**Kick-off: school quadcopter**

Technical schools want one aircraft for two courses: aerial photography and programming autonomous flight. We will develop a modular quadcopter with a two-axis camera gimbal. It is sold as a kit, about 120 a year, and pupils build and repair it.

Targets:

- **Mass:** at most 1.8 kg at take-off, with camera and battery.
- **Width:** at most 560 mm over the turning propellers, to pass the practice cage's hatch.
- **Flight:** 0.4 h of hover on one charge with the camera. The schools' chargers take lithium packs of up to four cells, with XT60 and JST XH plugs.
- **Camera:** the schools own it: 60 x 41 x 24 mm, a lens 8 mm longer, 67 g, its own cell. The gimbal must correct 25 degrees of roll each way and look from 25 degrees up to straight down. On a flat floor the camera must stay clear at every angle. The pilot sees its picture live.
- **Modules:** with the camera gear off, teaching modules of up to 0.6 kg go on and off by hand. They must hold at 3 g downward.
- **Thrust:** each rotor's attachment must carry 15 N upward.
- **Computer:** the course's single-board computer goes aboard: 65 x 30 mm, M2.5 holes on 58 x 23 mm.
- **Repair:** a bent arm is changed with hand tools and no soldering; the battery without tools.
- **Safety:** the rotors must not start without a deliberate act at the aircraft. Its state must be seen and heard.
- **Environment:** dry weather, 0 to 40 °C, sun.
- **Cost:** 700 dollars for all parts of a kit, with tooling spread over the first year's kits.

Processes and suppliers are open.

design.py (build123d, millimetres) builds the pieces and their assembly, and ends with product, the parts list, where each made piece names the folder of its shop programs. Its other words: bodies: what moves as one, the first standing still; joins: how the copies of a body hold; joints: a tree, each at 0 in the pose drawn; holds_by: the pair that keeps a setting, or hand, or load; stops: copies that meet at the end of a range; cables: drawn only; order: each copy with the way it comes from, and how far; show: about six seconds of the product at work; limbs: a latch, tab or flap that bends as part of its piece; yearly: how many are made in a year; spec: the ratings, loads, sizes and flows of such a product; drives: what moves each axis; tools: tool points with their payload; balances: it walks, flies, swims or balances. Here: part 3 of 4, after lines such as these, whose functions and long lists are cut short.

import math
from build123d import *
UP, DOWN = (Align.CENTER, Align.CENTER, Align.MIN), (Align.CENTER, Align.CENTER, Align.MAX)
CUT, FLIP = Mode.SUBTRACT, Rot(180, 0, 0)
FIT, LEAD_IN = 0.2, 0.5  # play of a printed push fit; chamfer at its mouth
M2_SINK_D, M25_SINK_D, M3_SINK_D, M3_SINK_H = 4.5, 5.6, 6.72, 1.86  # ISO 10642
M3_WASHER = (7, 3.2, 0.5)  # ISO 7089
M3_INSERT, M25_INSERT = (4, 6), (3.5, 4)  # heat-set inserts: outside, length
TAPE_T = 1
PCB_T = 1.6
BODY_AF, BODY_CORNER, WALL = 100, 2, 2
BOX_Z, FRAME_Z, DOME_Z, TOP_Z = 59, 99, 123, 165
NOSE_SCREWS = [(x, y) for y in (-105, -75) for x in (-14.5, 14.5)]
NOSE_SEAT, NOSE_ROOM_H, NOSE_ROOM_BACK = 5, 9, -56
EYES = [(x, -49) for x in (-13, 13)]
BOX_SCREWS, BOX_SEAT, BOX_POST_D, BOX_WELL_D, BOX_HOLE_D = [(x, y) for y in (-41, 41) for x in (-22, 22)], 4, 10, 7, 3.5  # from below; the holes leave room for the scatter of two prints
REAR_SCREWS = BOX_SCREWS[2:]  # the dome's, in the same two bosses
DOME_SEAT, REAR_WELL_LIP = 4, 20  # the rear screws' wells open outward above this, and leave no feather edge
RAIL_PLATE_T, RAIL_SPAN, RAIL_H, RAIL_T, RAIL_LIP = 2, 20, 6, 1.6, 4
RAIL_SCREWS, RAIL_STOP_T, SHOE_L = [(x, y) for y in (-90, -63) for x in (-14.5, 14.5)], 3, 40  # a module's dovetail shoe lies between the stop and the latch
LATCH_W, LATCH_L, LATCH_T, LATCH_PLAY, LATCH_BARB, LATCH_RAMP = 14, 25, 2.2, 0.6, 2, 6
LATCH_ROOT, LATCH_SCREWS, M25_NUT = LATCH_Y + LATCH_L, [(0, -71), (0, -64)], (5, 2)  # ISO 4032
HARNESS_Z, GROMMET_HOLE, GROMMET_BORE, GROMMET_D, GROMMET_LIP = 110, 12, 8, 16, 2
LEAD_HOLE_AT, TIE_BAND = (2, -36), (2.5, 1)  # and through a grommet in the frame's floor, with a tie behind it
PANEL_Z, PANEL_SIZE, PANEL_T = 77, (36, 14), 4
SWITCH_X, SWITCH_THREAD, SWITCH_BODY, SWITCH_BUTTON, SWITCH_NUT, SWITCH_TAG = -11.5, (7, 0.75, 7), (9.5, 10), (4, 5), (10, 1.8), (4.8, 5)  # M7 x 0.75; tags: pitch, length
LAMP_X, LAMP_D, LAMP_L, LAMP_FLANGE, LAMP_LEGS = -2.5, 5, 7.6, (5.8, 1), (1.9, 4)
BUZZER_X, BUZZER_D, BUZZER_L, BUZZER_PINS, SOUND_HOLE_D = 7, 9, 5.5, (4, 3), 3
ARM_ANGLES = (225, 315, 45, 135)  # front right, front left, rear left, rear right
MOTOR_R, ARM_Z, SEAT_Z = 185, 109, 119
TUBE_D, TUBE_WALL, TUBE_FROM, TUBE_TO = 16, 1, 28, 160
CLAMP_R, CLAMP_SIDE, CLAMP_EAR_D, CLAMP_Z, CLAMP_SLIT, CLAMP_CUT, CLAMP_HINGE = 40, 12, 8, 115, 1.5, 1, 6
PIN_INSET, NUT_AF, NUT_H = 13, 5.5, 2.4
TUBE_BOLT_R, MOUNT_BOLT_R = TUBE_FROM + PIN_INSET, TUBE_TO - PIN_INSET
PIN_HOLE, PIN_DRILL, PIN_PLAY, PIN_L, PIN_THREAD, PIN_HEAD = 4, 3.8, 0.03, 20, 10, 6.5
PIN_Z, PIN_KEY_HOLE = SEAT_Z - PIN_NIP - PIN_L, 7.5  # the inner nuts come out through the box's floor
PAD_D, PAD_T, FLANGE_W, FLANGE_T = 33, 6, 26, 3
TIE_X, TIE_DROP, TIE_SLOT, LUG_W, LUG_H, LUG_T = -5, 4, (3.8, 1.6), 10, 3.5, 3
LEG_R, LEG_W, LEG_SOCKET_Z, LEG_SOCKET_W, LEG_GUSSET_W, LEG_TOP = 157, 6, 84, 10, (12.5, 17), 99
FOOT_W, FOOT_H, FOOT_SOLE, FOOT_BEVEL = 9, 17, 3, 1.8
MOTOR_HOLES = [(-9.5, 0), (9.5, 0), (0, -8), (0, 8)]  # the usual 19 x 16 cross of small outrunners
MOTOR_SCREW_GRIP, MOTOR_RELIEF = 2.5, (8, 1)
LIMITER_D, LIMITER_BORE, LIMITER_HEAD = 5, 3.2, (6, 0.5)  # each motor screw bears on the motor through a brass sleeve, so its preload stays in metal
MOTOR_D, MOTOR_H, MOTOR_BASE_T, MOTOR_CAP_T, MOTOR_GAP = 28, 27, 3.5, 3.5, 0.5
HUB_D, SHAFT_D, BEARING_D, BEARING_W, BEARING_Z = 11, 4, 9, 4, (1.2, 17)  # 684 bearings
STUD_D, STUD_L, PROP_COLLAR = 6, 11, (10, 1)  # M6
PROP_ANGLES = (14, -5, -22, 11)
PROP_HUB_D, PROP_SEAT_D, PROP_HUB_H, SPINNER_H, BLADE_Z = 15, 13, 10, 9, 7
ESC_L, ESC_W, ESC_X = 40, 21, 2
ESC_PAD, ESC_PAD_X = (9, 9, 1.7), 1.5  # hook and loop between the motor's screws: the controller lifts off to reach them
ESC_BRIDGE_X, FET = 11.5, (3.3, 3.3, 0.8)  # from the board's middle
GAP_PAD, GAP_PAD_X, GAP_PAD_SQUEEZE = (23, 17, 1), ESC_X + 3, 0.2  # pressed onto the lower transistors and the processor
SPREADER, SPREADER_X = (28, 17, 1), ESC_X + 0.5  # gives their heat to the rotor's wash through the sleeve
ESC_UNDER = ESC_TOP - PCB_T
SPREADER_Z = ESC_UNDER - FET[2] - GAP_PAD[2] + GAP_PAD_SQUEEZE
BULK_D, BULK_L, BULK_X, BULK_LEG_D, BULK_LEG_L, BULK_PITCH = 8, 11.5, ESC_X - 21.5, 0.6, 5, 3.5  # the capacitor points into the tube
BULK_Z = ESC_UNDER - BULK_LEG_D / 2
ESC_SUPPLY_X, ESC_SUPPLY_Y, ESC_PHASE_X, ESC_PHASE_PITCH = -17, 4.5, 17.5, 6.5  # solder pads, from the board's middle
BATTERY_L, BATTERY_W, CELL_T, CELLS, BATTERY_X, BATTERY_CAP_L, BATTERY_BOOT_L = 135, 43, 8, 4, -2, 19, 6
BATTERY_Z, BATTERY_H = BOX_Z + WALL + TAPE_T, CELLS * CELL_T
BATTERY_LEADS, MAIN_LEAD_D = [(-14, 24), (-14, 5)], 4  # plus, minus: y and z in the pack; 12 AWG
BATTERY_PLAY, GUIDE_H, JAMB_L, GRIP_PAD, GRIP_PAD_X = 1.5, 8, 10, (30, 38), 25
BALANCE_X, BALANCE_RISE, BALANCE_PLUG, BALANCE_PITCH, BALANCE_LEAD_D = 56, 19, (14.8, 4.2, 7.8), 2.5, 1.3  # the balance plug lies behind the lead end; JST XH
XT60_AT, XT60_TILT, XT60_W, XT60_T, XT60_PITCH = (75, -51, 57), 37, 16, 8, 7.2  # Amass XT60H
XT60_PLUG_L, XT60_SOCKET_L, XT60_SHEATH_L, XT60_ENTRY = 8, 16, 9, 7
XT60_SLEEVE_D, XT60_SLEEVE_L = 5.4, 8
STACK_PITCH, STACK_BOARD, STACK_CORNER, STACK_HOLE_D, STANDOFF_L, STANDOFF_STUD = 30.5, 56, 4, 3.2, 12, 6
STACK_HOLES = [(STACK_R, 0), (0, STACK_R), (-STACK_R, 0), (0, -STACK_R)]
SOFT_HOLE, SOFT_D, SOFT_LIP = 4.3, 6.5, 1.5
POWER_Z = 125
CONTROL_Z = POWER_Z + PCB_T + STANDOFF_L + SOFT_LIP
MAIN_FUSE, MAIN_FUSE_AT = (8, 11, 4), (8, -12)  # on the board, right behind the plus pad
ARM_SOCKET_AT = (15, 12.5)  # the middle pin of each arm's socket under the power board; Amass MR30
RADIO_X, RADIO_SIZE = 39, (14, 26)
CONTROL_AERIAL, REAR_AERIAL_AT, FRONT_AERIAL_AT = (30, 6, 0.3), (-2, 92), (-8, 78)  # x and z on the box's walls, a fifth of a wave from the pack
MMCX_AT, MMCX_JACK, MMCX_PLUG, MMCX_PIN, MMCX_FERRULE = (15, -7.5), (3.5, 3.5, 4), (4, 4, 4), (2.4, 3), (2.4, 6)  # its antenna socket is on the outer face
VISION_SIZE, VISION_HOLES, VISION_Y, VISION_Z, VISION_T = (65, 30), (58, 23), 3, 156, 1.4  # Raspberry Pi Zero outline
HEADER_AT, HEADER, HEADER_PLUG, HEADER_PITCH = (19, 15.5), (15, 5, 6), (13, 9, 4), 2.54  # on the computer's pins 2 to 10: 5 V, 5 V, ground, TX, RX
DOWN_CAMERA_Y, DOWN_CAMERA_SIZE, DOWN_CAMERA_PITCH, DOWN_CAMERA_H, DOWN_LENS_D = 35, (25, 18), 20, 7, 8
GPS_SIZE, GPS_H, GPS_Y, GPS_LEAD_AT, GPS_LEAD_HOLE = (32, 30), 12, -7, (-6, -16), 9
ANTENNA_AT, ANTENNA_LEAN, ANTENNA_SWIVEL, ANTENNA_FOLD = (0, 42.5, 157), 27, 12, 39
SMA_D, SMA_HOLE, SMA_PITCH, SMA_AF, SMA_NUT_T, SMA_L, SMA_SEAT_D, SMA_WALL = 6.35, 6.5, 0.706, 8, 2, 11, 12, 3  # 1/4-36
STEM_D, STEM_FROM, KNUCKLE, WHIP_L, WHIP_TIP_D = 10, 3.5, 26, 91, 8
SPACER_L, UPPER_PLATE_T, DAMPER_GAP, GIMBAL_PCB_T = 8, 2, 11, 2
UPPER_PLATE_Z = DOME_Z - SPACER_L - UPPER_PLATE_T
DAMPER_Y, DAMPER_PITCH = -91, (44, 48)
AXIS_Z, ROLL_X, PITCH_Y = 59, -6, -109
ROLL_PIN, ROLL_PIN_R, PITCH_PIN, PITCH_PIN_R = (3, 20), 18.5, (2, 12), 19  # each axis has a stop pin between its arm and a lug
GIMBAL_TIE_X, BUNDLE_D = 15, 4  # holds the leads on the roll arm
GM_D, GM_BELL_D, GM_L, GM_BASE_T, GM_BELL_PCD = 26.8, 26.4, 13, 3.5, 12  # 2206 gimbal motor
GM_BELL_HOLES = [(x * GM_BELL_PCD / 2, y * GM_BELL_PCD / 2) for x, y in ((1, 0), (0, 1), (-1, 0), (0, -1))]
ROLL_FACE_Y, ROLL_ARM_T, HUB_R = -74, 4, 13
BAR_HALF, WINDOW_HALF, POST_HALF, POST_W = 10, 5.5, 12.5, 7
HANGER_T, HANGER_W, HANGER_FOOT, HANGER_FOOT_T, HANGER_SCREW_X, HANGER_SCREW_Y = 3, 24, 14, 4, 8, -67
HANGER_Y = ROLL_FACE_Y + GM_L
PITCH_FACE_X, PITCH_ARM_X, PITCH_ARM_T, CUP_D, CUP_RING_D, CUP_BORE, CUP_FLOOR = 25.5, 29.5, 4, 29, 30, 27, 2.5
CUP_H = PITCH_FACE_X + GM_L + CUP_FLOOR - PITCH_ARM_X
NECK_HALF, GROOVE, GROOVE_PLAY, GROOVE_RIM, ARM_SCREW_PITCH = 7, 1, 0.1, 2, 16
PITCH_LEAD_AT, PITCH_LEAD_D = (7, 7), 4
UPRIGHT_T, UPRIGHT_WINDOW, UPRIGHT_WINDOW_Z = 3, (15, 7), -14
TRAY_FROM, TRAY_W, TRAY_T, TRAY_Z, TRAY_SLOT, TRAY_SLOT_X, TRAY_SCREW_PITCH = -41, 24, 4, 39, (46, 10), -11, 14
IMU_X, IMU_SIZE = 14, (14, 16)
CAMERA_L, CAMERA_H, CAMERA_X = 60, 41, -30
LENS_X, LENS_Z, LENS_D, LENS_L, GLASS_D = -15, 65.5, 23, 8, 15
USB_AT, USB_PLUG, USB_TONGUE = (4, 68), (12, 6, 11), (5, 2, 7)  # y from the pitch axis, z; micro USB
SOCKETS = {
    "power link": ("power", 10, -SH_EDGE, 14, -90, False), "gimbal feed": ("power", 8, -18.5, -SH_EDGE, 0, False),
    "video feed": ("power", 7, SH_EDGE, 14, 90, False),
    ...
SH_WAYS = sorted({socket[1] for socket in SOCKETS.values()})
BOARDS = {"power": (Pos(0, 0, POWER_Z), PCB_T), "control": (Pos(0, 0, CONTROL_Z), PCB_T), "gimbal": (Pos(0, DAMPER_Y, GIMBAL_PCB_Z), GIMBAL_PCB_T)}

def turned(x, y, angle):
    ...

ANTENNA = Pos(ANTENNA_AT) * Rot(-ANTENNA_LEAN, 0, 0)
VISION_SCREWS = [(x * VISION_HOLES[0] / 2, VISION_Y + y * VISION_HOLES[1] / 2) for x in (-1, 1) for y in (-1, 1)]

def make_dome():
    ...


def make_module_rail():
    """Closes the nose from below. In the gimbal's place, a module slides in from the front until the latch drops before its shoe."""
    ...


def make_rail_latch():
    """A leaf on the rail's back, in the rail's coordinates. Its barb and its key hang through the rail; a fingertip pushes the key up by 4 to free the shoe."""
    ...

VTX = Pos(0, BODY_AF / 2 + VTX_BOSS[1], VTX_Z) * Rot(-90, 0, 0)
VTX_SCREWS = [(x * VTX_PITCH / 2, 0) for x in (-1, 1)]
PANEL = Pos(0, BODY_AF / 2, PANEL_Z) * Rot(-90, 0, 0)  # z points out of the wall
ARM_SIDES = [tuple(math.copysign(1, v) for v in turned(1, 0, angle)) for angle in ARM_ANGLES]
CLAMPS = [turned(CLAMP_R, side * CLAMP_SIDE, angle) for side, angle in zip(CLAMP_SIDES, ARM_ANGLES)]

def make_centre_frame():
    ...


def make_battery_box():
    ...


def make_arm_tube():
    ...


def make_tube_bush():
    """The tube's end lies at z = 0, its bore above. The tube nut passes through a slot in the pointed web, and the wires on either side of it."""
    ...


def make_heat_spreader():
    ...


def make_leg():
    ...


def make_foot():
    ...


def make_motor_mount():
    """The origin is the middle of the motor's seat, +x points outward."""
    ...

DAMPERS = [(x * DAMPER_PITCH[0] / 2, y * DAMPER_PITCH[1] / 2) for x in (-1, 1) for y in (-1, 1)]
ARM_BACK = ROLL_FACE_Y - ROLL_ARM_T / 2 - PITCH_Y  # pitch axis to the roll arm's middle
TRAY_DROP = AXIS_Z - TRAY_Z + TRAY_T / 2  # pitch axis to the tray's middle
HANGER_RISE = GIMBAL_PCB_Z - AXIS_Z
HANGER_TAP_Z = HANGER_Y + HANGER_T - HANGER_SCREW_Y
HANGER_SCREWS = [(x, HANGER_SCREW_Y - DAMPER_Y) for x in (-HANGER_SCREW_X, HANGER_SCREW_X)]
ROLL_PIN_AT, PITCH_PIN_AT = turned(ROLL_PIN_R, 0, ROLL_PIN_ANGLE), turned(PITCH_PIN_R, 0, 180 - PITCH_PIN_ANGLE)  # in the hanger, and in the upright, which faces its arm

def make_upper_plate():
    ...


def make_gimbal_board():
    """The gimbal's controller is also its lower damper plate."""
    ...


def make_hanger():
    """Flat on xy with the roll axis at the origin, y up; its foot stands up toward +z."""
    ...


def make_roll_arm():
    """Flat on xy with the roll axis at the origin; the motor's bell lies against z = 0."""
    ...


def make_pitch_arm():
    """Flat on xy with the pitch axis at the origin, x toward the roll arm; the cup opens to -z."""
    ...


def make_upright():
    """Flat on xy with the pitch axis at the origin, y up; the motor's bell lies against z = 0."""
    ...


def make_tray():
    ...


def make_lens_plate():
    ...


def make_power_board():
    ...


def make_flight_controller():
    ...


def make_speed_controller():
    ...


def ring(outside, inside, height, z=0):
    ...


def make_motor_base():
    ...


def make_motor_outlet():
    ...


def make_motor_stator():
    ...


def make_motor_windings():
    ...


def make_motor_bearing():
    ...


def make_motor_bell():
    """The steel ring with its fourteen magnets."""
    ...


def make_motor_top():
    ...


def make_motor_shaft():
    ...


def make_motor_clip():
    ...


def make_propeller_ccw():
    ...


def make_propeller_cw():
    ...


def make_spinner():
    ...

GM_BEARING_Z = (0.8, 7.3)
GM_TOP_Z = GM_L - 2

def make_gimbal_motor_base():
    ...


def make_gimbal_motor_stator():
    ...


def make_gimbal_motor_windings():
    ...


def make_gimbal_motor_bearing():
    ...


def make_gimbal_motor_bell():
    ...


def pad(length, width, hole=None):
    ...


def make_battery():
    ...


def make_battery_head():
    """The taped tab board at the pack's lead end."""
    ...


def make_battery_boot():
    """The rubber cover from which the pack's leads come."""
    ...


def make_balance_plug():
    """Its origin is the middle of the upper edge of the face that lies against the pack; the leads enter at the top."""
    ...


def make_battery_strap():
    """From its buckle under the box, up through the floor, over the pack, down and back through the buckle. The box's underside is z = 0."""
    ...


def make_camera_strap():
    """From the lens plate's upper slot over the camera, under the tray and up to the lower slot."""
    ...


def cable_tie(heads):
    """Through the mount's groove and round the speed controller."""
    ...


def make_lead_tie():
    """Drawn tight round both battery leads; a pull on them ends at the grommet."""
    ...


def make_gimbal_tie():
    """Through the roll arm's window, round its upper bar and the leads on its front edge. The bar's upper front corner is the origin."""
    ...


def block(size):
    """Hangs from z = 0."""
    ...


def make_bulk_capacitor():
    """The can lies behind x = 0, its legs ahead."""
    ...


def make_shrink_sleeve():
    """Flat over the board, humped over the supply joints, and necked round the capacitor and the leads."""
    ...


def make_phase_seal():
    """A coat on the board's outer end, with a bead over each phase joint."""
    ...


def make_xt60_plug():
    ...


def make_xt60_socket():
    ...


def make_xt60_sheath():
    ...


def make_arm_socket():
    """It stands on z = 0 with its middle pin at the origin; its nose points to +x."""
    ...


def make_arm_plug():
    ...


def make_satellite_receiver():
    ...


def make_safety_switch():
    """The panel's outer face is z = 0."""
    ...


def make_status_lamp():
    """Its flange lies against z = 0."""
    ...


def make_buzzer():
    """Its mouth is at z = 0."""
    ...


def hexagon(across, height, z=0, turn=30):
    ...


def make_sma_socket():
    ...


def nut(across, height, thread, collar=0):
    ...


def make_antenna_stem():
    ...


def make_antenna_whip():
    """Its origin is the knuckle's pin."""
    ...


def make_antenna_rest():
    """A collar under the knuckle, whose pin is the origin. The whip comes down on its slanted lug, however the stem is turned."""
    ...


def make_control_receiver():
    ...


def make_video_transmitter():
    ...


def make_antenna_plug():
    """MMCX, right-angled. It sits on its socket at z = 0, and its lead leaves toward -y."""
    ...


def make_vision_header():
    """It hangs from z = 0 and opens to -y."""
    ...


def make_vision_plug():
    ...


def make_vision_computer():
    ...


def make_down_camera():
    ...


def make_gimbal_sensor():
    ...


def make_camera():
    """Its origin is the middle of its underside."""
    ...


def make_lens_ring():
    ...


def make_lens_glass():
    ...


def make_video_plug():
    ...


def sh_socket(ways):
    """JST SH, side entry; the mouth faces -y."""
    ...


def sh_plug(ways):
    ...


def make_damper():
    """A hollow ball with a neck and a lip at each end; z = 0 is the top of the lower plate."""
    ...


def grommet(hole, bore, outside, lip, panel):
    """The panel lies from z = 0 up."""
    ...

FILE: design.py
def make_lead_bush():
    barrel, flange = ring(PITCH_LEAD_D, PITCH_LEAD_D - 0.8, CUP_FLOOR, -CUP_FLOOR), ring(PITCH_LEAD_D + 1.5, PITCH_LEAD_D - 0.8, 0.6)
    with BuildPart() as bush:
        add([barrel, flange])
    return bush.part


def make_tube_nut():
    """Its countersunk head lies on z = 0."""
    recess = hexagon(2, 2)
    with BuildPart() as part:
        Cylinder((PIN_HOLE - PIN_PLAY) / 2, PIN_L, align=UP)
        chamfer(part.edges().group_by(Axis.Z)[-1], 0.2)
        Cone(PIN_HEAD / 2, 0, PIN_HEAD / 2, align=UP)
        add(recess, mode=CUT)
        with Locations((0, 0, PIN_L)):
            Hole(3 / 2, PIN_THREAD)
    return part.part


def make_motor_sleeve():
    """A headed compression limiter; its end lies against the motor at z = 0."""
    with BuildPart() as sleeve:
        Cylinder(LIMITER_D / 2, MOTOR_SCREW_GRIP, align=DOWN)
        with Locations((0, 0, -MOTOR_SCREW_GRIP)):
            Cylinder(LIMITER_HEAD[0] / 2, LIMITER_HEAD[1], align=DOWN)
        Hole(LIMITER_BORE / 2)
    return sleeve.part


def standoff(length):
    body = hexagon(NUT_AF, length)
    with BuildPart() as part:
        add(body)
        Cylinder(3 / 2, STANDOFF_STUD, align=DOWN)
        with Locations((0, 0, length)):
            Cylinder(3 / 2, STANDOFF_STUD, align=DOWN, mode=CUT)
    return part.part


def dowel(d, length):
    with BuildPart() as pin:
        Cylinder((d + 0.005) / 2, length, align=UP)  # the middle of m6
        chamfer(pin.edges().filter_by(GeomType.CIRCLE), d / 10)
    return pin.part


HEADS = {("ISO4762", 3): (5.5, 3, 2.5), ("ISO4762", 2): (3.8, 2, 1.5), ("ISO7380", 3): (5.7, 1.65, 2), ("ISO7380", 2.5): (4.7, 1.4, 1.5), ("ISO7045", 2): (4, 1.6, 1.5),
         ("ISO10642", 3): (M3_SINK_D, M3_SINK_H, 2), ("ISO10642", 2.5): (M25_SINK_D, 1.55, 1.5), ("ISO10642", 2): (M2_SINK_D, 1.25, 1.3), ("TAPPING", 2.2): (4.2, 1.8, 1.5)}  # head across, high, key


def screw(kind, d, length):
    across, high, key = HEADS[kind, d]
    sunk = kind == "ISO10642"
    recess = hexagon(key, high * 0.6, (0 if sunk else high) - high * 0.6)
    with BuildPart() as part:
        Cylinder(d / 2, length, align=DOWN)
        chamfer(part.edges().group_by(Axis.Z)[0], 0.12 * d)
        if sunk:
            Cone(d / 2, across / 2, high, align=DOWN)
        else:
            Cylinder(across / 2, high, align=UP)
            fillet(part.edges().group_by(Axis.Z)[-1], 0.3 if kind == "ISO4762" else 0.75 * high)
        add(recess, mode=CUT)
    return part.part


def insert(size, thread):
    return ring(size[0], thread, size[1], -size[1])


# ---------------------------------------------------------------- places

ARMS = [Rot(0, 0, angle) for angle in ARM_ANGLES]
SEATS = [arm * Pos(MOTOR_R, 0, SEAT_Z) for arm in ARMS]
PROPS = [Pos(*turned(MOTOR_R, 0, arm), SEAT_Z + MOTOR_H) * Rot(0, 0, angle) for arm, angle in zip(ARM_ANGLES, PROP_ANGLES)]
FORWARD, LEFTWARD, RIGHTWARD = Rot(90, 0, 0), Location(Plane.YZ), Location(Plane((0, 0, 0), (0, -1, 0), (-1, 0, 0)))  # z that way, y up
ROLL_MOTOR = Pos(ROLL_X, HANGER_Y, AXIS_Z) * FORWARD
ROLL_ARM = Pos(ROLL_X, ROLL_FACE_Y, AXIS_Z) * FORWARD
PITCH_ARM = Pos(PITCH_ARM_X, PITCH_Y, AXIS_Z) * LEFTWARD
PITCH_MOTOR = Pos(PITCH_FACE_X + GM_L, PITCH_Y, AXIS_Z) * RIGHTWARD
UPRIGHT = Pos(PITCH_FACE_X, PITCH_Y, AXIS_Z) * RIGHTWARD
LENS = Pos(LENS_X, PITCH_Y - TRAY_W / 2, LENS_Z) * FORWARD
STEM = ANTENNA * Rot(0, 0, ANTENNA_SWIVEL)
WHIP = STEM * Pos(0, 0, KNUCKLE) * Rot(-ANTENNA_FOLD, 0, 0)

XT60 = Pos(XT60_AT) * Rot(XT60_TILT, 0, 0)
BATTERY = Pos(BATTERY_X, 0, BATTERY_Z)
BALANCE = BATTERY * Pos(BALANCE_X, (BATTERY_W - 0.4) / 2, BALANCE_PLUG[2] + 1)
ARM_SOCKETS = [Pos(left * ARM_SOCKET_AT[0], rear * ARM_SOCKET_AT[1], POWER_Z) * Rot(0, 0, 90 - 90 * left) * FLIP for left, rear in ARM_SIDES]
VISION_HEADER = Pos(*HEADER_AT, VISION_Z - VISION_T)
REAR_AERIAL = Pos(REAR_AERIAL_AT[0], BODY_AF / 2 - WALL, REAR_AERIAL_AT[1]) * Rot(-90, 0, 0)  # one lies and one stands, so that one of them always meets the pilot's wave
FRONT_AERIAL = Pos(FRONT_AERIAL_AT[0], WALL - BODY_AF / 2, FRONT_AERIAL_AT[1]) * FORWARD * Rot(0, 0, 90)
GIMBAL_TIE = Pos(GIMBAL_TIE_X, ROLL_FACE_Y - ROLL_ARM_T, AXIS_Z + BAR_HALF)
SWITCH, LAMP, BUZZER = PANEL * Pos(SWITCH_X, 0), PANEL * Pos(LAMP_X, 0, -PANEL_T), PANEL * Pos(BUZZER_X, 0, -WALL)
ANTENNA_PLUG = VTX * Pos(*MMCX_AT, 1 + MMCX_JACK[2])
POLE = XT60_PITCH / 2


def socket_place(name):
    board, _, x, y, facing, under = SOCKETS[name]
    place, thick = BOARDS[board]
    return place * Pos(x, y, 0 if under else thick) * Rot(0, 0, facing) * Rot(0, 180 * under, 0)


def sockets_of(ways):
    return [name for name, socket in SOCKETS.items() if socket[1] == ways]


if __name__ == "__main__":
    tube, bush, mount, leg, foot = make_arm_tube(), make_tube_bush(), make_motor_mount(), make_leg(), make_foot()
    base, core, coils, bearing = make_motor_base(), make_motor_stator(), make_motor_windings(), make_motor_bearing()
    bell, motor_top, shaft, clip, outlet = make_motor_bell(), make_motor_top(), make_motor_shaft(), make_motor_clip(), make_motor_outlet()
    ccw, cw, spinner = make_propeller_ccw(), make_propeller_cw(), make_spinner()
    esc, sleeve, seal, esc_pad, grip_pad = make_speed_controller(), make_shrink_sleeve(), make_phase_seal(), block(ESC_PAD), pad(*GRIP_PAD)
    transistor, gap_pad, spreader, capacitor = block(FET), block(GAP_PAD), make_heat_spreader(), make_bulk_capacitor()
    arm_socket, arm_plug, aerial, strap = make_arm_socket(), make_arm_plug(), block(CONTROL_AERIAL), make_battery_strap()
    gm_base, gm_core, gm_coils = make_gimbal_motor_base(), make_gimbal_motor_stator(), make_gimbal_motor_windings()
    gm_bearing, gm_bell, damper, spacer = make_gimbal_motor_bearing(), make_gimbal_motor_bell(), make_damper(), standoff(SPACER_L)
    pillar, soft_mount, lead_sleeve = standoff(STANDOFF_L), grommet(SOFT_HOLE, 3, SOFT_D, SOFT_LIP, PCB_T), ring(XT60_SLEEVE_D, MAIN_LEAD_D + FIT, XT60_SLEEVE_L)
    m3_insert, m25_insert, tube_nut, lock_nut = insert(M3_INSERT, 3), insert(M25_INSERT, 2.5), make_tube_nut(), nut(NUT_AF, NUT_H, 3, 1.6)
    washer, limiter, wall_grommet = ring(*M3_WASHER), make_motor_sleeve(), grommet(GROMMET_HOLE, GROMMET_BORE, GROMMET_D, GROMMET_LIP, WALL)
    cap_16, cap_10, cap_8, rail_screw = screw("ISO4762", 3, 16), screw("ISO4762", 3, 10), screw("ISO4762", 3, 8), screw("ISO10642", 2.5, 6)
    button_8, button_6, button_m25, pan_8, pan_5 = screw("ISO7380", 3, 8), screw("ISO7380", 3, 6), screw("ISO7380", 2.5, 6), screw("ISO7045", 2, 8), screw("ISO7045", 2, 5)
    sunk_m3, sunk_m25, sunk_m2, tapping = screw("ISO10642", 3, 10), screw("ISO10642", 2.5, 5), screw("ISO10642", 2, 6), screw("TAPPING", 2.2, 6.5)
    sockets, plugs = {n: sh_socket(n) for n in SH_WAYS}, {n: sh_plug(n) for n in SH_WAYS}
    gimbal_motors, ccw_seats, cw_seats = (ROLL_MOTOR, PITCH_MOTOR), SEATS[0::2], SEATS[1::2]
    assembly = Compound(children=[
        Pos(0, 0, FRAME_Z) * make_centre_frame(),  # Centre frame-1
        Pos(0, 0, BOX_Z) * make_battery_box(),  # Battery box-1
        Pos(0, 0, DOME_Z) * make_dome(),  # Dome-1
        Pos(0, 0, DOME_Z) * make_module_rail(),  # Module rail-1
        *[Pos(x, y, DOME_Z) * FLIP * rail_screw for x, y in RAIL_SCREWS],  # Rail screw
        Pos(0, 0, DOME_Z) * make_rail_latch(),  # Rail latch-1
        *[Pos(x, y, DOME_Z) * FLIP * screw("ISO10642", 2.5, 8) for x, y in LATCH_SCREWS],  # Latch screw
        *[Pos(x, y, DOME_Z + RAIL_PLATE_T + LATCH_T) * nut(*M25_NUT, 2.5) for x, y in LATCH_SCREWS],  # Latch nut
        *[Pos(x, y, POWER_Z) * m3_insert for x, y in STACK_HOLES],  # Insert M3
        *[Pos(x, y, DOME_Z) * m3_insert for x, y in EYES + REAR_SCREWS],  # Insert M3
        *[Pos(x, y, FRAME_Z) * FLIP * m3_insert for x, y in BOX_SCREWS + CLAMPS],  # Insert M3
        *[Pos(x, y, DOME_Z + DOME_SEAT) * cap_10 for x, y in EYES + REAR_SCREWS],  # Dome screw
        Pos(0, WALL - BODY_AF / 2, HARNESS_Z) * FORWARD * wall_grommet,  # Harness grommet-1
        Pos(*LEAD_HOLE_AT, FRAME_Z) * wall_grommet,  # Harness grommet-2
        Pos(*LEAD_HOLE_AT, FRAME_Z + WALL + GROMMET_LIP) * make_lead_tie(),  # Lead tie-1
        *[arm * Pos(TUBE_FROM, 0, ARM_Z) * tube for arm in ARMS],  # Arm tube
        *[arm * Pos(r, 0, ARM_Z) * facing * bush for r, facing in ((TUBE_FROM, LEFTWARD), (TUBE_TO, RIGHTWARD)) for arm in ARMS],  # Tube bush
        *[arm * Pos(TUBE_BOLT_R, 0, SEAT_Z) * washer for arm in ARMS],  # Tube washer
        *[arm * Pos(TUBE_BOLT_R, 0, SEAT_Z + M3_WASHER[2]) * cap_8 for arm in ARMS],  # Tube bolt
        *[Pos(x, y, CLAMP_Z) * washer for x, y in CLAMPS],  # Clamp washer
        *[Pos(x, y, CLAMP_Z + M3_WASHER[2]) * cap_16 for x, y in CLAMPS],  # Clamp screw
        *[Pos(x, y, FRAME_Z - BOX_SEAT) * FLIP * sunk_m3 for x, y in BOX_SCREWS],  # Box bolt
        *[seat * mount for seat in SEATS],  # Motor mount
        *[arm * Pos(MOUNT_BOLT_R, 0, SEAT_Z) * button_8 for arm in ARMS],  # Mount bolt
        *[arm * Pos(r, 0, PIN_Z) * tube_nut for r in (MOUNT_BOLT_R, TUBE_BOLT_R) for arm in ARMS],  # Tube nut
        *[arm * Pos(LEG_R, 0, FOOT_SOLE) * leg for arm in ARMS],  # Leg
        *[arm * Pos(LEG_R, 0, 0) * foot for arm in ARMS],  # Foot
        *[seat * base for seat in ccw_seats],  # Motor base
        *[seat * core for seat in ccw_seats],  # Motor stator
        *[seat * coils for seat in ccw_seats],  # Motor windings
        *[seat * Pos(0, 0, z) * bearing for seat in ccw_seats for z in BEARING_Z],  # Motor bearing
        *[seat * bell for seat in ccw_seats],  # Motor bell
        *[seat * motor_top for seat in ccw_seats],  # Motor top
        *[seat * shaft for seat in ccw_seats],  # Motor shaft
        *[seat * clip for seat in ccw_seats],  # Motor clip
        *[seat * outlet for seat in ccw_seats],  # Motor outlet
        *[seat * base for seat in cw_seats],  # CW motor base
        *[seat * core for seat in cw_seats],  # CW motor stator
        *[seat * coils for seat in cw_seats],  # CW motor windings
        *[seat * Pos(0, 0, z) * bearing for seat in cw_seats for z in BEARING_Z],  # CW motor bearing
        *[seat * bell for seat in cw_seats],  # CW motor bell
        *[seat * motor_top for seat in cw_seats],  # CW motor top
        *[seat * shaft for seat in cw_seats],  # CW motor shaft
        *[seat * clip for seat in cw_seats],  # CW motor clip
        *[seat * outlet for seat in cw_seats],  # CW motor outlet
        *[seat * Pos(x, y) * limiter for seat in SEATS for x, y in MOTOR_HOLES],  # Motor sleeve
        *[seat * Pos(x, y, -MOTOR_SCREW_GRIP - LIMITER_HEAD[1]) * FLIP * button_6 for seat in SEATS for x, y in MOTOR_HOLES],  # Motor screw
        *[place * ccw for place in PROPS[0::2]],  # Propeller CCW
        *[place * cw for place in PROPS[1::2]],  # Propeller CW
        *[place * Pos(0, 0, PROP_HUB_H) * spinner for place in PROPS[0::2]],  # Silver spinner
        *[place * Pos(0, 0, PROP_HUB_H) * spinner for place in PROPS[1::2]],  # Black spinner
        *[seat * Pos(ESC_X, 0, ESC_UNDER) * esc for seat in SEATS],  # Speed controller
        *[seat * Pos(ESC_X + ESC_BRIDGE_X, k * ESC_PHASE_PITCH, ESC_UNDER) * transistor for seat in SEATS for k in (-1, 0, 1)],  # Transistor
        *[seat * Pos(BULK_X, 0, BULK_Z) * capacitor for seat in SEATS],  # Bulk capacitor
        *[seat * Pos(GAP_PAD_X, 0, SPREADER_Z + GAP_PAD[2]) * gap_pad for seat in SEATS],  # Gap pad
        *[seat * Pos(SPREADER_X, 0, SPREADER_Z - SPREADER[2]) * spreader for seat in SEATS],  # Heat spreader
        *[seat * sleeve for seat in SEATS],  # Shrink sleeve
        *[seat * seal for seat in SEATS],  # Phase seal
        *[seat * Pos(ESC_PAD_X, 0, -PAD_T) * esc_pad for seat in SEATS],  # Controller pad
        SEATS[0] * Pos(TIE_X, 0, 0) * cable_tie((1, -1)),  # Black cable ties-1
        SEATS[2] * Pos(TIE_X, 0, 0) * cable_tie((-1,)),  # Red cable tie-1
        BATTERY * make_battery(),  # Battery-1
        BATTERY * make_battery_head(),  # Battery head-1
        BATTERY * make_battery_boot(),  # Battery boot-1
        BALANCE * make_balance_plug(),  # Balance plug-1
        *[Pos(x, 0, BOX_Z + WALL) * grip_pad for x in (-GRIP_PAD_X, GRIP_PAD_X)],  # Grip pad
        *[Pos(x, 0, BOX_Z) * strap for x in (-GRIP_PAD_X, GRIP_PAD_X)],  # Battery strap
        SWITCH * make_safety_switch(),  # Safety switch-1
        SWITCH * nut(*SWITCH_NUT, SWITCH_THREAD[0]),  # Switch nut-1
        LAMP * make_status_lamp(),  # Status lamp-1
        BUZZER * make_buzzer(),  # Buzzer-1
        XT60 * make_xt60_plug(),  # Battery plug-1
        XT60 * Pos(XT60_PLUG_L, -POLE, 0) * LEFTWARD * lead_sleeve,  # Red sleeve-1
        XT60 * Pos(XT60_PLUG_L, POLE, 0) * LEFTWARD * lead_sleeve,  # Black sleeve-1
        XT60 * make_xt60_socket(),  # Power socket-1
        XT60 * make_xt60_sheath(),  # Power socket sheath-1
        BOARDS["power"][0] * make_power_board(),  # Power board-1
        BOARDS["power"][0] * Pos(*MAIN_FUSE_AT, PCB_T + MAIN_FUSE[2]) * block(MAIN_FUSE),  # Main fuse-1
        *[place * arm_socket for place in ARM_SOCKETS],  # Arm socket
        *[place * arm_plug for place in ARM_SOCKETS],  # Arm plug
        BOARDS["control"][0] * make_flight_controller(),  # Flight controller-1
        *[Pos(x, y, POWER_Z + PCB_T) * pillar for x, y in STACK_HOLES],  # Standoff
        *[Pos(x, y, CONTROL_Z) * soft_mount for x, y in STACK_HOLES],  # Soft mount
        *[Pos(x, y, CONTROL_Z + PCB_T + SOFT_LIP) * cap_10 for x, y in STACK_HOLES],  # Stack screw
        *[socket_place(name) * sockets[2] for name in sockets_of(2)],  # Socket 2-way
        *[socket_place(name) * sockets[3] for name in sockets_of(3)],  # Socket 3-way
        *[socket_place(name) * sockets[4] for name in sockets_of(4)],  # Socket 4-way
        *[socket_place(name) * sockets[5] for name in sockets_of(5)],  # Socket 5-way
        *[socket_place(name) * sockets[6] for name in sockets_of(6)],  # Socket 6-way
        *[socket_place(name) * sockets[7] for name in sockets_of(7)],  # Socket 7-way
        *[socket_place(name) * sockets[8] for name in sockets_of(8)],  # Socket 8-way
        *[socket_place(name) * sockets[9] for name in sockets_of(9)],  # Socket 9-way
        *[socket_place(name) * sockets[10] for name in sockets_of(10)],  # Socket 10-way
        *[socket_place(name) * plugs[2] for name in sockets_of(2)],  # Plug 2-way
        *[socket_place(name) * plugs[3] for name in sockets_of(3)],  # Plug 3-way
        *[socket_place(name) * plugs[4] for name in sockets_of(4)],  # Plug 4-way
        *[socket_place(name) * plugs[5] for name in sockets_of(5)],  # Plug 5-way
        *[socket_place(name) * plugs[6] for name in sockets_of(6)],  # Plug 6-way
        *[socket_place(name) * plugs[7] for name in sockets_of(7)],  # Plug 7-way
        *[socket_place(name) * plugs[8] for name in sockets_of(8)],  # Plug 8-way
        *[socket_place(name) * plugs[9] for name in sockets_of(9)],  # Plug 9-way
        *[socket_place(name) * plugs[10] for name in sockets_of(10)],  # Plug 10-way
        Pos(-RADIO_X, 0, FRAME_Z + WALL) * pad(*RADIO_SIZE),  # Radio tape-1
        Pos(-RADIO_X, 0, FRAME_Z + WALL + TAPE_T) * make_control_receiver(),  # Control receiver-1
        *[place * aerial for place in (REAR_AERIAL, FRONT_AERIAL)],  # Control aerial
        VTX * make_video_transmitter(),  # Video transmitter-1
        *[VTX * Pos(x, y, 1) * button_m25 for x, y in VTX_SCREWS],  # Transmitter screw
        Pos(0, VISION_Y, VISION_Z - VISION_T) * make_vision_computer(),  # Vision computer-1
        VISION_HEADER * make_vision_header(),  # Vision header-1
        VISION_HEADER * make_vision_plug(),  # Vision plug-1
        *[Pos(x, y, VISION_Z) * FLIP * m25_insert for x, y in VISION_SCREWS],  # Insert M2.5
        *[Pos(x, y, DOME_Z + RAIL_PLATE_T) * FLIP * m25_insert for x, y in RAIL_SCREWS],  # Insert M2.5
        *[VTX * Pos(x, y) * m25_insert for x, y in VTX_SCREWS],  # Insert M2.5
        *[Pos(x, y, VISION_Z - VISION_T) * FLIP * button_m25 for x, y in VISION_SCREWS],  # Vision screw
        Pos(0, DOWN_CAMERA_Y, BOX_Z + DOWN_CAMERA_H) * make_down_camera(),  # Down camera-1
        *[Pos(x * DOWN_CAMERA_PITCH / 2, DOWN_CAMERA_Y, BOX_Z + DOWN_CAMERA_H + 1) * tapping for x in (-1, 1)],  # Down camera screw
        Pos(0, GPS_Y, TOP_Z) * pad(GPS_SIZE[0] - 2, GPS_SIZE[1] - 2, (GPS_LEAD_AT[0], GPS_LEAD_AT[1] - GPS_Y)),  # Satellite tape-1
        Pos(0, GPS_Y, TOP_Z + TAPE_T) * make_satellite_receiver(),  # Satellite receiver-1
        ANTENNA * make_sma_socket(),  # Antenna socket-1
        ANTENNA * nut(SMA_AF, SMA_NUT_T, SMA_D),  # Antenna nut-1
        ANTENNA_PLUG * make_antenna_plug(),  # Antenna plug-1
        STEM * make_antenna_stem(),  # Antenna stem-1
        WHIP * make_antenna_whip(),  # Antenna whip-1
        STEM * Pos(0, 0, KNUCKLE) * make_antenna_rest(),  # Antenna rest-1
        *[Pos(x, y, DOME_Z + NOSE_SEAT) * cap_10 for x, y in NOSE_SCREWS],  # Nose bolt
        *[Pos(x, y, DOME_Z - SPACER_L) * spacer for x, y in NOSE_SCREWS],  # Spacer
        *[Pos(x, y, UPPER_PLATE_Z) * FLIP * lock_nut for x, y in NOSE_SCREWS],  # Lock nut
        Pos(0, DAMPER_Y, UPPER_PLATE_Z) * make_upper_plate(),  # Upper plate-1
        *[Pos(x, DAMPER_Y + y, UPPER_PLATE_Z - DAMPER_GAP) * damper for x, y in DAMPERS],  # Damper
        BOARDS["gimbal"][0] * make_gimbal_board(),  # Gimbal board-1
        ROLL_MOTOR * Pos(0, 0, -HANGER_T) * make_hanger(),  # Hanger-1
        ROLL_MOTOR * Pos(*ROLL_PIN_AT, -HANGER_T) * dowel(*ROLL_PIN),  # Roll stop pin-1
        *[BOARDS["gimbal"][0] * Pos(x, y, GIMBAL_PCB_T) * button_6 for x, y in HANGER_SCREWS],  # Hanger screw
        *[motor * gm_base for motor in gimbal_motors],  # Gimbal motor base
        *[motor * gm_core for motor in gimbal_motors],  # Gimbal motor stator
        *[motor * gm_coils for motor in gimbal_motors],  # Gimbal motor windings
        *[motor * Pos(0, 0, z) * gm_bearing for motor in gimbal_motors for z in GM_BEARING_Z],  # Gimbal motor bearing
        *[motor * gm_bell for motor in gimbal_motors],  # Gimbal motor bell
        *[ROLL_MOTOR * Pos(x, y, -HANGER_T) * FLIP * button_m25 for x, y in MOTOR_HOLES],  # Roll motor screw
        ROLL_ARM * make_roll_arm(),  # Roll arm-1
        GIMBAL_TIE * make_gimbal_tie(),  # Gimbal tie-1
        *[ROLL_ARM * Pos(x, y, ROLL_ARM_T) * sunk_m2 for x, y in GM_BELL_HOLES],  # Roll arm screw
        PITCH_ARM * make_pitch_arm(),  # Pitch arm-1
        PITCH_ARM * Pos(*PITCH_LEAD_AT, CUP_H) * make_lead_bush(),  # Lead bush-1
        *[PITCH_ARM * Pos(ARM_BACK, y * ARM_SCREW_PITCH / 2, PITCH_ARM_T) * pan_8 for y in (-1, 1)],  # Corner screw
        *[PITCH_ARM * Pos(x, y, CUP_H) * sunk_m25 for x, y in MOTOR_HOLES],  # Pitch motor screw
        UPRIGHT * make_upright(),  # Upright-1
        UPRIGHT * Pos(*PITCH_PIN_AT, UPRIGHT_T) * FLIP * dowel(*PITCH_PIN),  # Pitch stop pin-1
        *[UPRIGHT * Pos(x, y, UPRIGHT_T) * pan_5 for x, y in GM_BELL_HOLES],  # Upright screw
        Pos(0, PITCH_Y, TRAY_Z - TRAY_T) * make_tray(),  # Tray-1
        *[UPRIGHT * Pos(x * TRAY_SCREW_PITCH / 2, -TRAY_DROP, 0) * FLIP * screw("ISO7045", 2, 6) for x in (-1, 1)],  # Tray screw
        Pos(IMU_X, PITCH_Y, TRAY_Z - TRAY_T - TAPE_T) * pad(*IMU_SIZE),  # Sensor tape-1
        Pos(IMU_X, PITCH_Y, TRAY_Z - TRAY_T - TAPE_T - 1) * make_gimbal_sensor(),  # Gimbal sensor-1
        Pos(CAMERA_X, PITCH_Y, TRAY_Z) * make_camera(),  # Camera-1
        LENS * Pos(0, 0, LENS_L - 1.5) * make_lens_ring(),  # Lens ring-1
        LENS * Pos(0, 0, LENS_L - 1.5) * make_lens_glass(),  # Lens glass-1
        LENS * make_lens_plate(),  # Lens plate-1
        Pos(LENS_X, PITCH_Y, AXIS_Z) * make_camera_strap(),  # Camera strap-1
        Pos(CAMERA_X + CAMERA_L / 2, PITCH_Y + USB_AT[0], USB_AT[1]) * make_video_plug(),  # Video plug-1
    ])

# ---------------------------------------------------------------- product


def at(place, x=0, y=0, z=0):
    return [round(v, 2) for v in (place * Pos(x, y, z)).position]


def way(place, x, y, z):
    return [round(v, 4) for v in (place * Pos(x, y, z)).position - place.position]


def copies(name, *numbers):
    return [f"{name}-{n}" for n in numbers]


def socket_copy(name, part="Socket"):
    ways = SOCKETS[name][1]
    return f"{part} {ways}-way-{sockets_of(ways).index(name) + 1}"


def made(folder, material, finish):
    return {"folder": folder, "material": material, "finish": finish}


def bought(name, material, finish, grams, **more):
    return {"bought": name, "material": material, "finish": finish, "grams": grams, **more}


def thread(male, d, pitch, start, end, **more):
    return {"male": male, "d": d, "pitch": pitch, "from": list(start), "to": list(end), **more}


def outrunner(kind, turning, hand):
    """The pieces of one of the two bought rotor motors, which differ in their stud's thread."""
    name = f"drone outrunner motor 2212 {turning}, 920 KV, 28 x 27 with M6 {hand}-hand stud, 16.8 V 15 A"
    return {
        f"{kind} base": bought(name, "aluminium 7075", "#9a9fb0 paint", 7, threads=[thread(False, 3, 0.5, (x, y, 0), (x, y, MOTOR_BASE_T)) for x, y in MOTOR_HOLES]),
        f"{kind} stator": bought(name, "silicon steel", "steel", 13), f"{kind} windings": bought(name, "copper", "copper", 9),
        f"{kind} bearing": bought(name, "bearing steel", "steel", 1), f"{kind} bell": bought(name, "steel and neodymium", "#6b7083 paint", 16),
        f"{kind} top": bought(name, "aluminium 7075", "aluminium", 3), f"{kind} clip": bought(name, "spring steel", "blackened steel", 0.1),
        f"{kind} outlet": bought(name, "polyolefin", "black plastic", 0.05),
        f"{kind} shaft": bought(name, "hardened steel", "steel", 4, threads=[thread(True, STUD_D, 1, (0, 0, MOTOR_H), (0, 0, MOTOR_H + STUD_L), left=hand == "left")])}


def standoff_threads(length):
    return [thread(True, 3, 0.5, (0, 0, -0.75), (0, 0, -STANDOFF_STUD)), thread(False, 3, 0.5, (0, 0, length), (0, 0, length - STANDOFF_STUD))]


WHITE, BLACK_ALLOY, ALLOY = "#ececf4 plastic", "black anodised", "aluminium 6061-T6"
GIMBAL_MOTOR = "brushless gimbal motor 2206, 140 KV, 12 V 0.6 A"
CCW_PROP, CW_PROP = "self-tightening propeller 9.4 x 5 CCW, M6 right-hand", "self-tightening propeller 9.4 x 5 CW, M6 left-hand"
PACK = "lithium polymer flight battery pack 4S 14.8 V 5000 mAh 30C with JST XH balance lead"
CAMERA, AERIAL = "action camera 60 x 41 x 24 with its own cell and video output", "hinged dipole antenna, SMA"
FOAM_TAPE = "double-sided acrylic foam tape 1 mm"
FOUR = (1, 2, 3, 4)

PIECES = {
    "Centre frame": made("centre_frame", "PETG", WHITE), "Battery box": made("battery_box", "PETG", WHITE), "Dome": made("dome", "PETG", WHITE),
    "Module rail": made("module_rail", "PETG", WHITE), "Motor mount": made("motor_mount", "PETG", WHITE), "Foot": made("foot", "PETG", WHITE),
    "Rail latch": made("rail_latch", "PETG", WHITE), "Tube bush": made("tube_bush", "PETG", WHITE), "Antenna rest": made("antenna_rest", "PETG", "black plastic"),
    "Arm tube": made("arm_tube", ALLOY, "aluminium"), "Leg": made("leg", ALLOY, "aluminium"), "Heat spreader": made("heat_spreader", ALLOY, "aluminium"),
    "Upper plate": made("upper_plate", ALLOY, BLACK_ALLOY), "Hanger": made("hanger", ALLOY, BLACK_ALLOY), "Roll arm": made("roll_arm", ALLOY, BLACK_ALLOY),
    "Pitch arm": made("pitch_arm", ALLOY, BLACK_ALLOY), "Upright": made("upright", ALLOY, BLACK_ALLOY), "Tray": made("tray", ALLOY, BLACK_ALLOY),
    "Lens plate": made("lens_plate", "phenolic laminate", "#b9bcc6 plastic"),
    "Power board": made("power_board", "FR4", "green plastic"), "Flight controller": made("flight_controller", "FR4", "blue plastic"),
    "Speed controller": made("speed_controller", "FR4", "black plastic"), "Gimbal board": made("gimbal_board", "FR4", "black plastic"),
    **outrunner("Motor", "CCW", "right"), **outrunner("CW motor", "CW", "left"),
    "Propeller CCW": bought(CCW_PROP, "PA6-GF30", WHITE, 11, threads=[thread(False, STUD_D, 1, (0, 0, 0), (0, 0, PROP_HUB_H))]),
    "Propeller CW": bought(CW_PROP, "PA6-GF30", WHITE, 11, threads=[thread(False, STUD_D, 1, (0, 0, 0), (0, 0, PROP_HUB_H), left=True)]),
    "Silver spinner": bought(CCW_PROP, "aluminium", "aluminium", 2), "Black spinner": bought(CW_PROP, "aluminium", BLACK_ALLOY, 2),
    "Gimbal motor base": bought(GIMBAL_MOTOR, "aluminium", BLACK_ALLOY, 6, threads=[thread(False, 2.5, 0.45, (x, y, 0), (x, y, GM_BASE_T)) for x, y in MOTOR_HOLES]),
    "Gimbal motor stator": bought(GIMBAL_MOTOR, "silicon steel", "steel", 6), "Gimbal motor windings": bought(GIMBAL_MOTOR, "copper", "copper", 5),
    "Gimbal motor bearing": bought(GIMBAL_MOTOR, "bearing steel", "steel", 0.5),

    "Gimbal motor bell": bought(GIMBAL_MOTOR, "aluminium, steel and neodymium", BLACK_ALLOY, 12, threads=[thread(False, 2, 0.4, (x, y, GM_L), (x, y, GM_TOP_Z)) for x, y in GM_BELL_HOLES]),
    "Battery": bought(PACK, "lithium polymer cells", "#a9abb8 plastic", 430), "Battery head": bought(PACK, "polyimide tape", "#b8860b plastic", 16),
    "Battery boot": bought(PACK, "rubber", "black rubber", 4), "Balance plug": bought(PACK, "PA6", "white plastic", 0.5),
    **{f"{colour} sleeve": bought(f"adhesive-lined heat-shrink sleeve 6 x 8, {colour.lower()}", "polyolefin", f"{finish} plastic", 0.1, flexible=True) for colour, finish in (("Red", "#c0281e"), ("Black", "black"))},
    "Arm socket": bought("MR30PW female board socket, 3 poles, 15 A", "PA6", "#f2a81d plastic", 1.8), "Arm plug": bought("MR30 male plug with sheath, 3 poles, 15 A", "PA6", "#f2a81d plastic", 1.5),
    "Battery plug": bought("XT60 female plug 60 A", "PA6", "#f2a81d plastic", 3.5), "Power socket": bought("XT60H male plug 60 A with sheath", "PA6", "#f2a81d plastic", 4),
    "Power socket sheath": bought("XT60H male plug 60 A with sheath", "PA6", "#4a4d57 plastic", 0.6),
    "Main fuse": bought("high-current board fuse 80 A 32 V, surface mount, breaks 1000 A", "epoxy", "white plastic", 1),
    "Battery strap": bought("hook-and-loop battery strap 20 x 200 with buckle", "fabric", "black fabric", 3, flexible=True),
    "Safety switch": bought("momentary push switch for a 7 mm panel hole, normally open, 24 V 0.5 A", "PA6 and brass", "#c0281e plastic", 2.5,
                            threads=[thread(True, *SWITCH_THREAD[:2], (0, 0, -PANEL_T), (0, 0, SWITCH_THREAD[2] - PANEL_T))]),
    "Switch nut": bought("panel nut M7 x 0.75", "brass", "steel", 0.7, threads=[thread(False, *SWITCH_THREAD[:2], (0, 0, 0), (0, 0, SWITCH_NUT[1]))]),
    "Status lamp": bought("two-colour LED 5 mm, red and green, common anode, diffused, 20 mA", "epoxy", "#e8f0e4 plastic", 0.3),
    "Buzzer": bought("active buzzer 9 x 5.5, 5 V 0.03 A, 85 dB", "PBT", "black plastic", 0.8),
    "Camera strap": bought("hook-and-loop strap 20 x 180", "fabric", "#1456c8 plastic", 3, flexible=True),
    "Grip pad": bought("self-adhesive anti-slip pad 30 x 38 x 1", "rubber", "black rubber", 1.2),
    "Controller pad": bought("self-adhesive hook-and-loop pair 9 x 9, low profile", "fabric", "black fabric", 0.1, flexible=True), "Radio tape": bought(f"{FOAM_TAPE}, 14 x 26", "foam", "grey rubber", 0.2),
    "Satellite tape": bought(f"{FOAM_TAPE}, 30 x 28", "foam", "black rubber", 0.5), "Sensor tape": bought(f"{FOAM_TAPE}, 14 x 16", "foam", "black rubber", 0.1),
    "Shrink sleeve": bought("adhesive-lined heat-shrink sleeve 19 x 50, 3 to 1", "polyolefin", "black plastic", 1, flexible=True),
    "Phase seal": bought("polyamide hot-melt sealant for electronics, amber", "PA6", "#96804e plastic", 0.4),
    "Gap pad": bought("thermal gap pad 23 x 17 x 1, 3 W/mK", "silicone", "grey rubber", 1.1, flexible=True),
    "Transistor": bought("MOSFET CSD17581Q3A 3.3 x 3.3, 30 V", "epoxy", "black plastic", 0.03),
    "Bulk capacitor": bought("low-ESR electrolytic capacitor 220 uF 35 V, 8 x 11.5", "aluminium", "#1a1c22 plastic", 1),
    **{name: bought("cable tie 2.5 x 100, nylon, 80 N", "pa66", "black plastic", 0.1, flexible=True) for name in ("Lead tie", "Gimbal tie")},
    "Black cable ties": bought("two cable ties 2.5 x 100 in a loop, nylon, 80 N", "pa66", "black plastic", 0.5, flexible=True),
    "Red cable tie": bought("cable tie 2.5 x 100, nylon, 80 N", "pa66", "#b01822 plastic", 0.3, flexible=True),
    "Satellite receiver": bought("GNSS receiver with compass 32 x 30 x 12, 5 V 0.05 A", "ABS", "black plastic", 20),
    "Control receiver": bought("radio control diversity receiver module 2.4 GHz with two U.FL sockets, 5 V 0.05 A", "FR4", "green plastic", 4),
    "Control aerial": bought("self-adhesive flexible antenna 2.4 GHz 30 x 6 with U.FL lead", "polyimide", "black plastic", 0.5),
    "Video transmitter": bought("video transmitter module 5.8 GHz 36 x 20 with finned heat sink and MMCX socket, 12 V 0.2 A", "FR4 and aluminium", "dark grey paint", 13),
    "Vision computer": bought("single-board computer 65 x 30, 5 V 0.6 A", "FR4", "green plastic", 11),
    "Vision header": bought("keyed header 2.54, 5 ways, side entry", "PA6", "#efe6cf plastic", 0.5), "Vision plug": bought("keyed crimp plug 2.54, 5 ways", "PA6", "white plastic", 0.5),
    "Down camera": bought("camera module 25 x 18 with 200 mm ribbon, 3.3 V", "FR4", "green plastic", 3),
    "Gimbal sensor": bought("six-axis inertial sensor module 14 x 16, 3.3 V", "FR4", "light grey plastic", 1.5),
    "Camera": bought(CAMERA, "ABS", "#17181c plastic", 64), "Lens ring": bought(CAMERA, "aluminium", "#55565e paint", 1), "Lens glass": bought(CAMERA, "glass", "#050507 plastic", 2),
    "Video plug": bought("micro USB video plug", "PVC", "white plastic", 1.5),
    "Antenna stem": bought(AERIAL, "brass and PC", "black plastic", 4, threads=[thread(False, SMA_D, SMA_PITCH, (0, 0, STEM_FROM), (0, 0, SMA_L - SMA_WALL))]),
    "Antenna whip": bought(AERIAL, "TPE", "black plastic", 5),
    "Antenna socket": bought("SMA bulkhead socket 1/4-36 with pigtail", "brass", "brass", 3, threads=[thread(True, SMA_D, SMA_PITCH, (0, 0, -SMA_WALL), (0, 0, SMA_L - SMA_WALL))]),
    "Antenna nut": bought("SMA panel nut 1/4-36", "brass", "brass", 0.4, threads=[thread(False, SMA_D, SMA_PITCH, (0, 0, 0), (0, 0, SMA_NUT_T))]),
    "Antenna plug": bought("right-angle MMCX plug, crimped on the pigtail", "brass", "brass", 0.7),
    "Damper": bought("gimbal damper ball 15 x 18 for 8 mm holes", "rubber", "black rubber", 1.5, flexible=True),
    "Harness grommet": bought("rubber grommet for a 12 mm hole, 12 x 8, 2 mm panel", "rubber", "black rubber", 0.95, flexible=True),
    "Lead bush": bought("rubber cable bush for a 4 mm hole", "rubber", "black rubber", 0.05, flexible=True),
    "Soft mount": bought("silicone board grommet M3", "silicone", "#9a6fc4 rubber", 0.1, flexible=True),
    "Spacer": bought("male-female hexagon standoff M3 x 8 + 6, 5.5 across flats, aluminium", "aluminium", "#46474d paint", 0.6, threads=standoff_threads(SPACER_L)),
    "Tube nut": bought("countersunk sleeve nut M3, barrel 4 x 20, hexagon socket", "stainless steel 303", "stainless steel", 1.4, threads=[thread(False, 3, 0.5, (0, 0, PIN_L), (0, 0, PIN_L - PIN_THREAD))]),
    "Motor sleeve": bought("headed compression limiter M3, 5 x 3, knurled brass", "brass", "brass", 0.3),
    "Standoff": bought("male-female hexagon standoff M3 x 12 + 6, 5.5 across flats, brass", "brass", "brass", 2.67, threads=standoff_threads(STANDOFF_L)),
    **{f"Socket {n}-way": bought(f"JST SH socket, {n} ways, side entry", "PA6", "#efe6cf plastic", 0.03 * n) for n in SH_WAYS},
    **{f"Plug {n}-way": bought(f"JST SH plug, {n} ways", "PBT", "white plastic", 0.02 * n) for n in SH_WAYS},
    "Roll stop pin": {"bought": "ISO2338 3x20"}, "Pitch stop pin": {"bought": "ISO2338 2x12"}, "Clamp washer": {"bought": "ISO7089 M3"},
    "Insert M3": {"bought": "INSERT M3x6"}, "Insert M2.5": {"bought": "INSERT M2.5x4"}, "Lock nut": {"bought": "ISO10511 M3"}, "Tube washer": {"bought": "ISO7089 M3"},
    # Every machine screw that has no lock nut is bought with a nylon locking patch
    "Clamp screw": {"bought": "ISO4762 M3x16"}, "Latch screw": {"bought": "ISO10642 M2.5x8"}, "Latch nut": {"bought": "ISO4032 M2.5"},
    "Tube bolt": {"bought": "ISO4762 M3x8"}, "Box bolt": {"bought": "ISO10642 M3x10"}, "Nose bolt": {"bought": "ISO4762 M3x10"}, "Dome screw": {"bought": "ISO4762 M3x10"}, "Stack screw": {"bought": "ISO4762 M3x10"},
    "Vision screw": {"bought": "ISO7380 M2.5x6"}, "Transmitter screw": {"bought": "ISO7380 M2.5x6"}, "Rail screw": {"bought": "ISO10642 M2.5x6"}, "Down camera screw": {"bought": "TAPPING 2.2x6.5"},
    **{name: {"bought": size, "finish": "blackened steel"} for name, size in {
        "Mount bolt": "ISO7380 M3x8", "Motor screw": "ISO7380 M3x6", "Hanger screw": "ISO7380 M3x6", "Roll motor screw": "ISO7380 M2.5x6", "Roll arm screw": "ISO10642 M2x6",
        "Corner screw": "ISO7045 M2x8", "Pitch motor screw": "ISO10642 M2.5x5", "Upright screw": "ISO7045 M2x5", "Tray screw": "ISO7045 M2x6"}.items()},
}
PIECES["Hanger"]["threads"] = [thread(False, 3, 0.5, (x - ROLL_X, HANGER_RISE, HANGER_TAP_Z), (x - ROLL_X, HANGER_RISE - HANGER_FOOT_T, HANGER_TAP_Z)) for x, _ in HANGER_SCREWS]

PROPELLERS = [[f"Propeller {hand}-{n}", f"{colour} spinner-{n}"] for n in (1, 2) for hand, colour in (("CCW", "Silver"), ("CW", "Black"))]
ROTORS = ["front right rotor", "front left rotor", "rear left rotor", "rear right rotor"]
MOTORS = [(kind, n) for n in (1, 2) for kind in ("Motor", "CW motor")]
MOTOR_BASES, MOTOR_BELLS = ([f"{kind} {part}-{n}" for kind, n in MOTORS] for part in ("base", "bell"))
BOARD_COPY = {"power": "Power board-1", "control": "Flight controller-1", "gimbal": "Gimbal board-1"}


def motor_turning(kind, n):
    return [f"{kind} {part}-{n}" for part in ("bell", "top", "shaft", "clip")]


def motor_fixed(kind, n):
    return [f"{kind} {part}-{n}" for part in ("base", "stator", "windings")] + copies(f"{kind} bearing", 2 * n - 1, 2 * n)


def transistors(n):
    return copies("Transistor", *range(3 * n - 2, 3 * n + 1))


BODIES = {
    "airframe": ["Centre frame-1"],
    **{rotor: motor_turning(*motor) + propeller for rotor, motor, propeller in zip(ROTORS, MOTORS, PROPELLERS)},
    "roll link": ["Gimbal motor bell-1", "Roll arm-1", "Gimbal tie-1", "Pitch arm-1", "Lead bush-1", *motor_fixed("Gimbal motor", 2), *copies("Roll arm screw", *FOUR), *copies("Corner screw", 1, 2),
                  *copies("Pitch motor screw", *FOUR)],
    "pitch link": ["Gimbal motor bell-2", "Upright-1", "Pitch stop pin-1", "Tray-1", *copies("Upright screw", *FOUR), *copies("Tray screw", 1, 2), "Sensor tape-1", "Gimbal sensor-1",
                   "Camera-1", "Lens ring-1", "Lens glass-1", "Lens plate-1", "Camera strap-1", "Video plug-1"],
    "whip": ["Antenna whip-1"],
}

JOINS = [
    *[[f"Insert M3-{n}", "Centre frame-1", "press"] for n in range(1, 17)],  # knurled and melted in
    *[[f"Motor sleeve-{k}", f"Motor mount-{n}", "press"] for n in FOUR for k in range(4 * n - 3, 4 * n + 1)],  # knurled and melted in
    *[[f"Arm tube-{n}", other, how] for n in FOUR for other, how in (("Centre frame-1", "clamp"), (f"Motor mount-{n}", "glue"))],
    *[[f"Insert M2.5-{n}", "Dome-1" if n <= 8 else "Centre frame-1", "press"] for n in range(1, 11)],  # knurled and melted in
    ["Dome-1", "Centre frame-1", "snap"], ["Roll stop pin-1", "Hanger-1", "press"], ["Pitch stop pin-1", "Upright-1", "glue"], ["Antenna rest-1", "Antenna stem-1", "glue"],
    *[[f"{one}-{n}", f"{other}-{n}", "glue"] for n in FOUR for one, other in (("Leg", "Motor mount"), ("Foot", "Leg"), ("Controller pad", "Motor mount"), ("Controller pad", "Shrink sleeve"))],
    *[[f"Shrink sleeve-{n}", f"Speed controller-{n}", "crimp"] for n in FOUR],  # shrunk on hot
    *[[f"{one}-{n}", f"{other}-{n}", "glue"] for n in FOUR for one, other in (("Gap pad", "Heat spreader"), ("Heat spreader", "Shrink sleeve"), ("Bulk capacitor", "Shrink sleeve"), ("Phase seal", "Speed controller"))],
    *[[part, f"Speed controller-{n}", "solder"] for n in FOUR for part in (*transistors(n), f"Bulk capacitor-{n}")],
    *[[f"Damper-{n}", plate, "snap"] for n in FOUR for plate in ("Upper plate-1", "Gimbal board-1")],  # rubber lips pulled through holes
    *[[f"Soft mount-{n}", "Flight controller-1", "snap"] for n in FOUR],  # rubber lips pulled through holes
    *[[f"Harness grommet-{n}", "Centre frame-1", "snap"] for n in (1, 2)],  # rubber lips pulled through holes
    ["Black cable ties-1", "Motor mount-1", "tie"], ["Red cable tie-1", "Motor mount-3", "tie"], ["Gimbal tie-1", "Roll arm-1", "tie"],
    ["Lead bush-1", "Pitch arm-1", "glue"], ["Grip pad-1", "Battery box-1", "glue"], ["Grip pad-2", "Battery box-1", "glue"],
    ["Radio tape-1", "Centre frame-1", "glue"], ["Radio tape-1", "Control receiver-1", "glue"], ["Status lamp-1", "Battery box-1", "glue"], ["Buzzer-1", "Battery box-1", "glue"],
    *[[f"Control aerial-{n}", "Battery box-1", "glue"] for n in (1, 2)],
    ["Red sleeve-1", "Battery plug-1", "glue"], ["Black sleeve-1", "Battery plug-1", "glue"],
    ["Satellite tape-1", "Dome-1", "glue"], ["Satellite tape-1", "Satellite receiver-1", "glue"], ["Sensor tape-1", "Tray-1", "glue"], ["Sensor tape-1", "Gimbal sensor-1", "glue"],
    *[[f"Battery strap-{n}", held, "tie"] for n in (1, 2) for held in ("Battery-1", "Battery box-1")],  # closed by hook and loop
    *[["Camera strap-1", held, "tie"] for held in ("Tray-1", "Camera-1", "Lens plate-1")],  # closed by hook and loop
    ["Battery head-1", "Battery-1", "glue"], ["Battery boot-1", "Battery head-1", "glue"], ["Lens ring-1", "Camera-1", "glue"], ["Lens glass-1", "Camera-1", "glue"],  # bought so
    *[[socket_copy(name), BOARD_COPY[socket[0]], "solder"] for name, socket in SOCKETS.items()],
    *[[f"Arm socket-{n}", "Power board-1", "solder"] for n in FOUR], ["Vision header-1", "Vision computer-1", "solder"], ["Main fuse-1", "Power board-1", "solder"],
    *[[f"Arm plug-{n}", f"Arm socket-{n}", "press"] for n in FOUR], ["Vision plug-1", "Vision header-1", "press"],  # held by sprung contacts and pulled by hand
    *[[socket_copy(name, "Plug"), socket_copy(name), "press"] for name in SOCKETS],  # held by sprung contacts and pulled by hand
    ["Battery plug-1", "Power socket-1", "press"], ["Video plug-1", "Camera-1", "press"], ["Antenna plug-1", "Video transmitter-1", "press"],  # held by sprung contacts and pulled by hand
]

ABOVE, BELOW, AHEAD, BEHIND, LEFT, RIGHT = [0, 0, 1], [0, 0, -1], [0, -1, 0], [0, 1, 0], [1, 0, 0], [-1, 0, 0]


def put(names, side=None, travel=20):
    step = {"put": [names] if isinstance(names, str) else names}
    return {**step, "from": side, "travel": travel} if side else step


def group(name, *steps):
    return {"group": name, "steps": list(steps)}


def sockets_on(board):
    """Steps that solder a board's sockets on."""
    sides = {under: [socket_copy(name) for name, socket in SOCKETS.items() if socket[0] == board and socket[5] == under] for under in (False, True)}
    return [put(names, BELOW if under else ABOVE, 10) for under, names in sides.items() if names]


def plug_in(name):
    return put(socket_copy(name, "Plug"), way(socket_place(name), 0, -1, 0), 4)


def plugs_in(board):
    return [plug_in(name) for name, socket in SOCKETS.items() if socket[0] == board and name != "gimbal supply"]
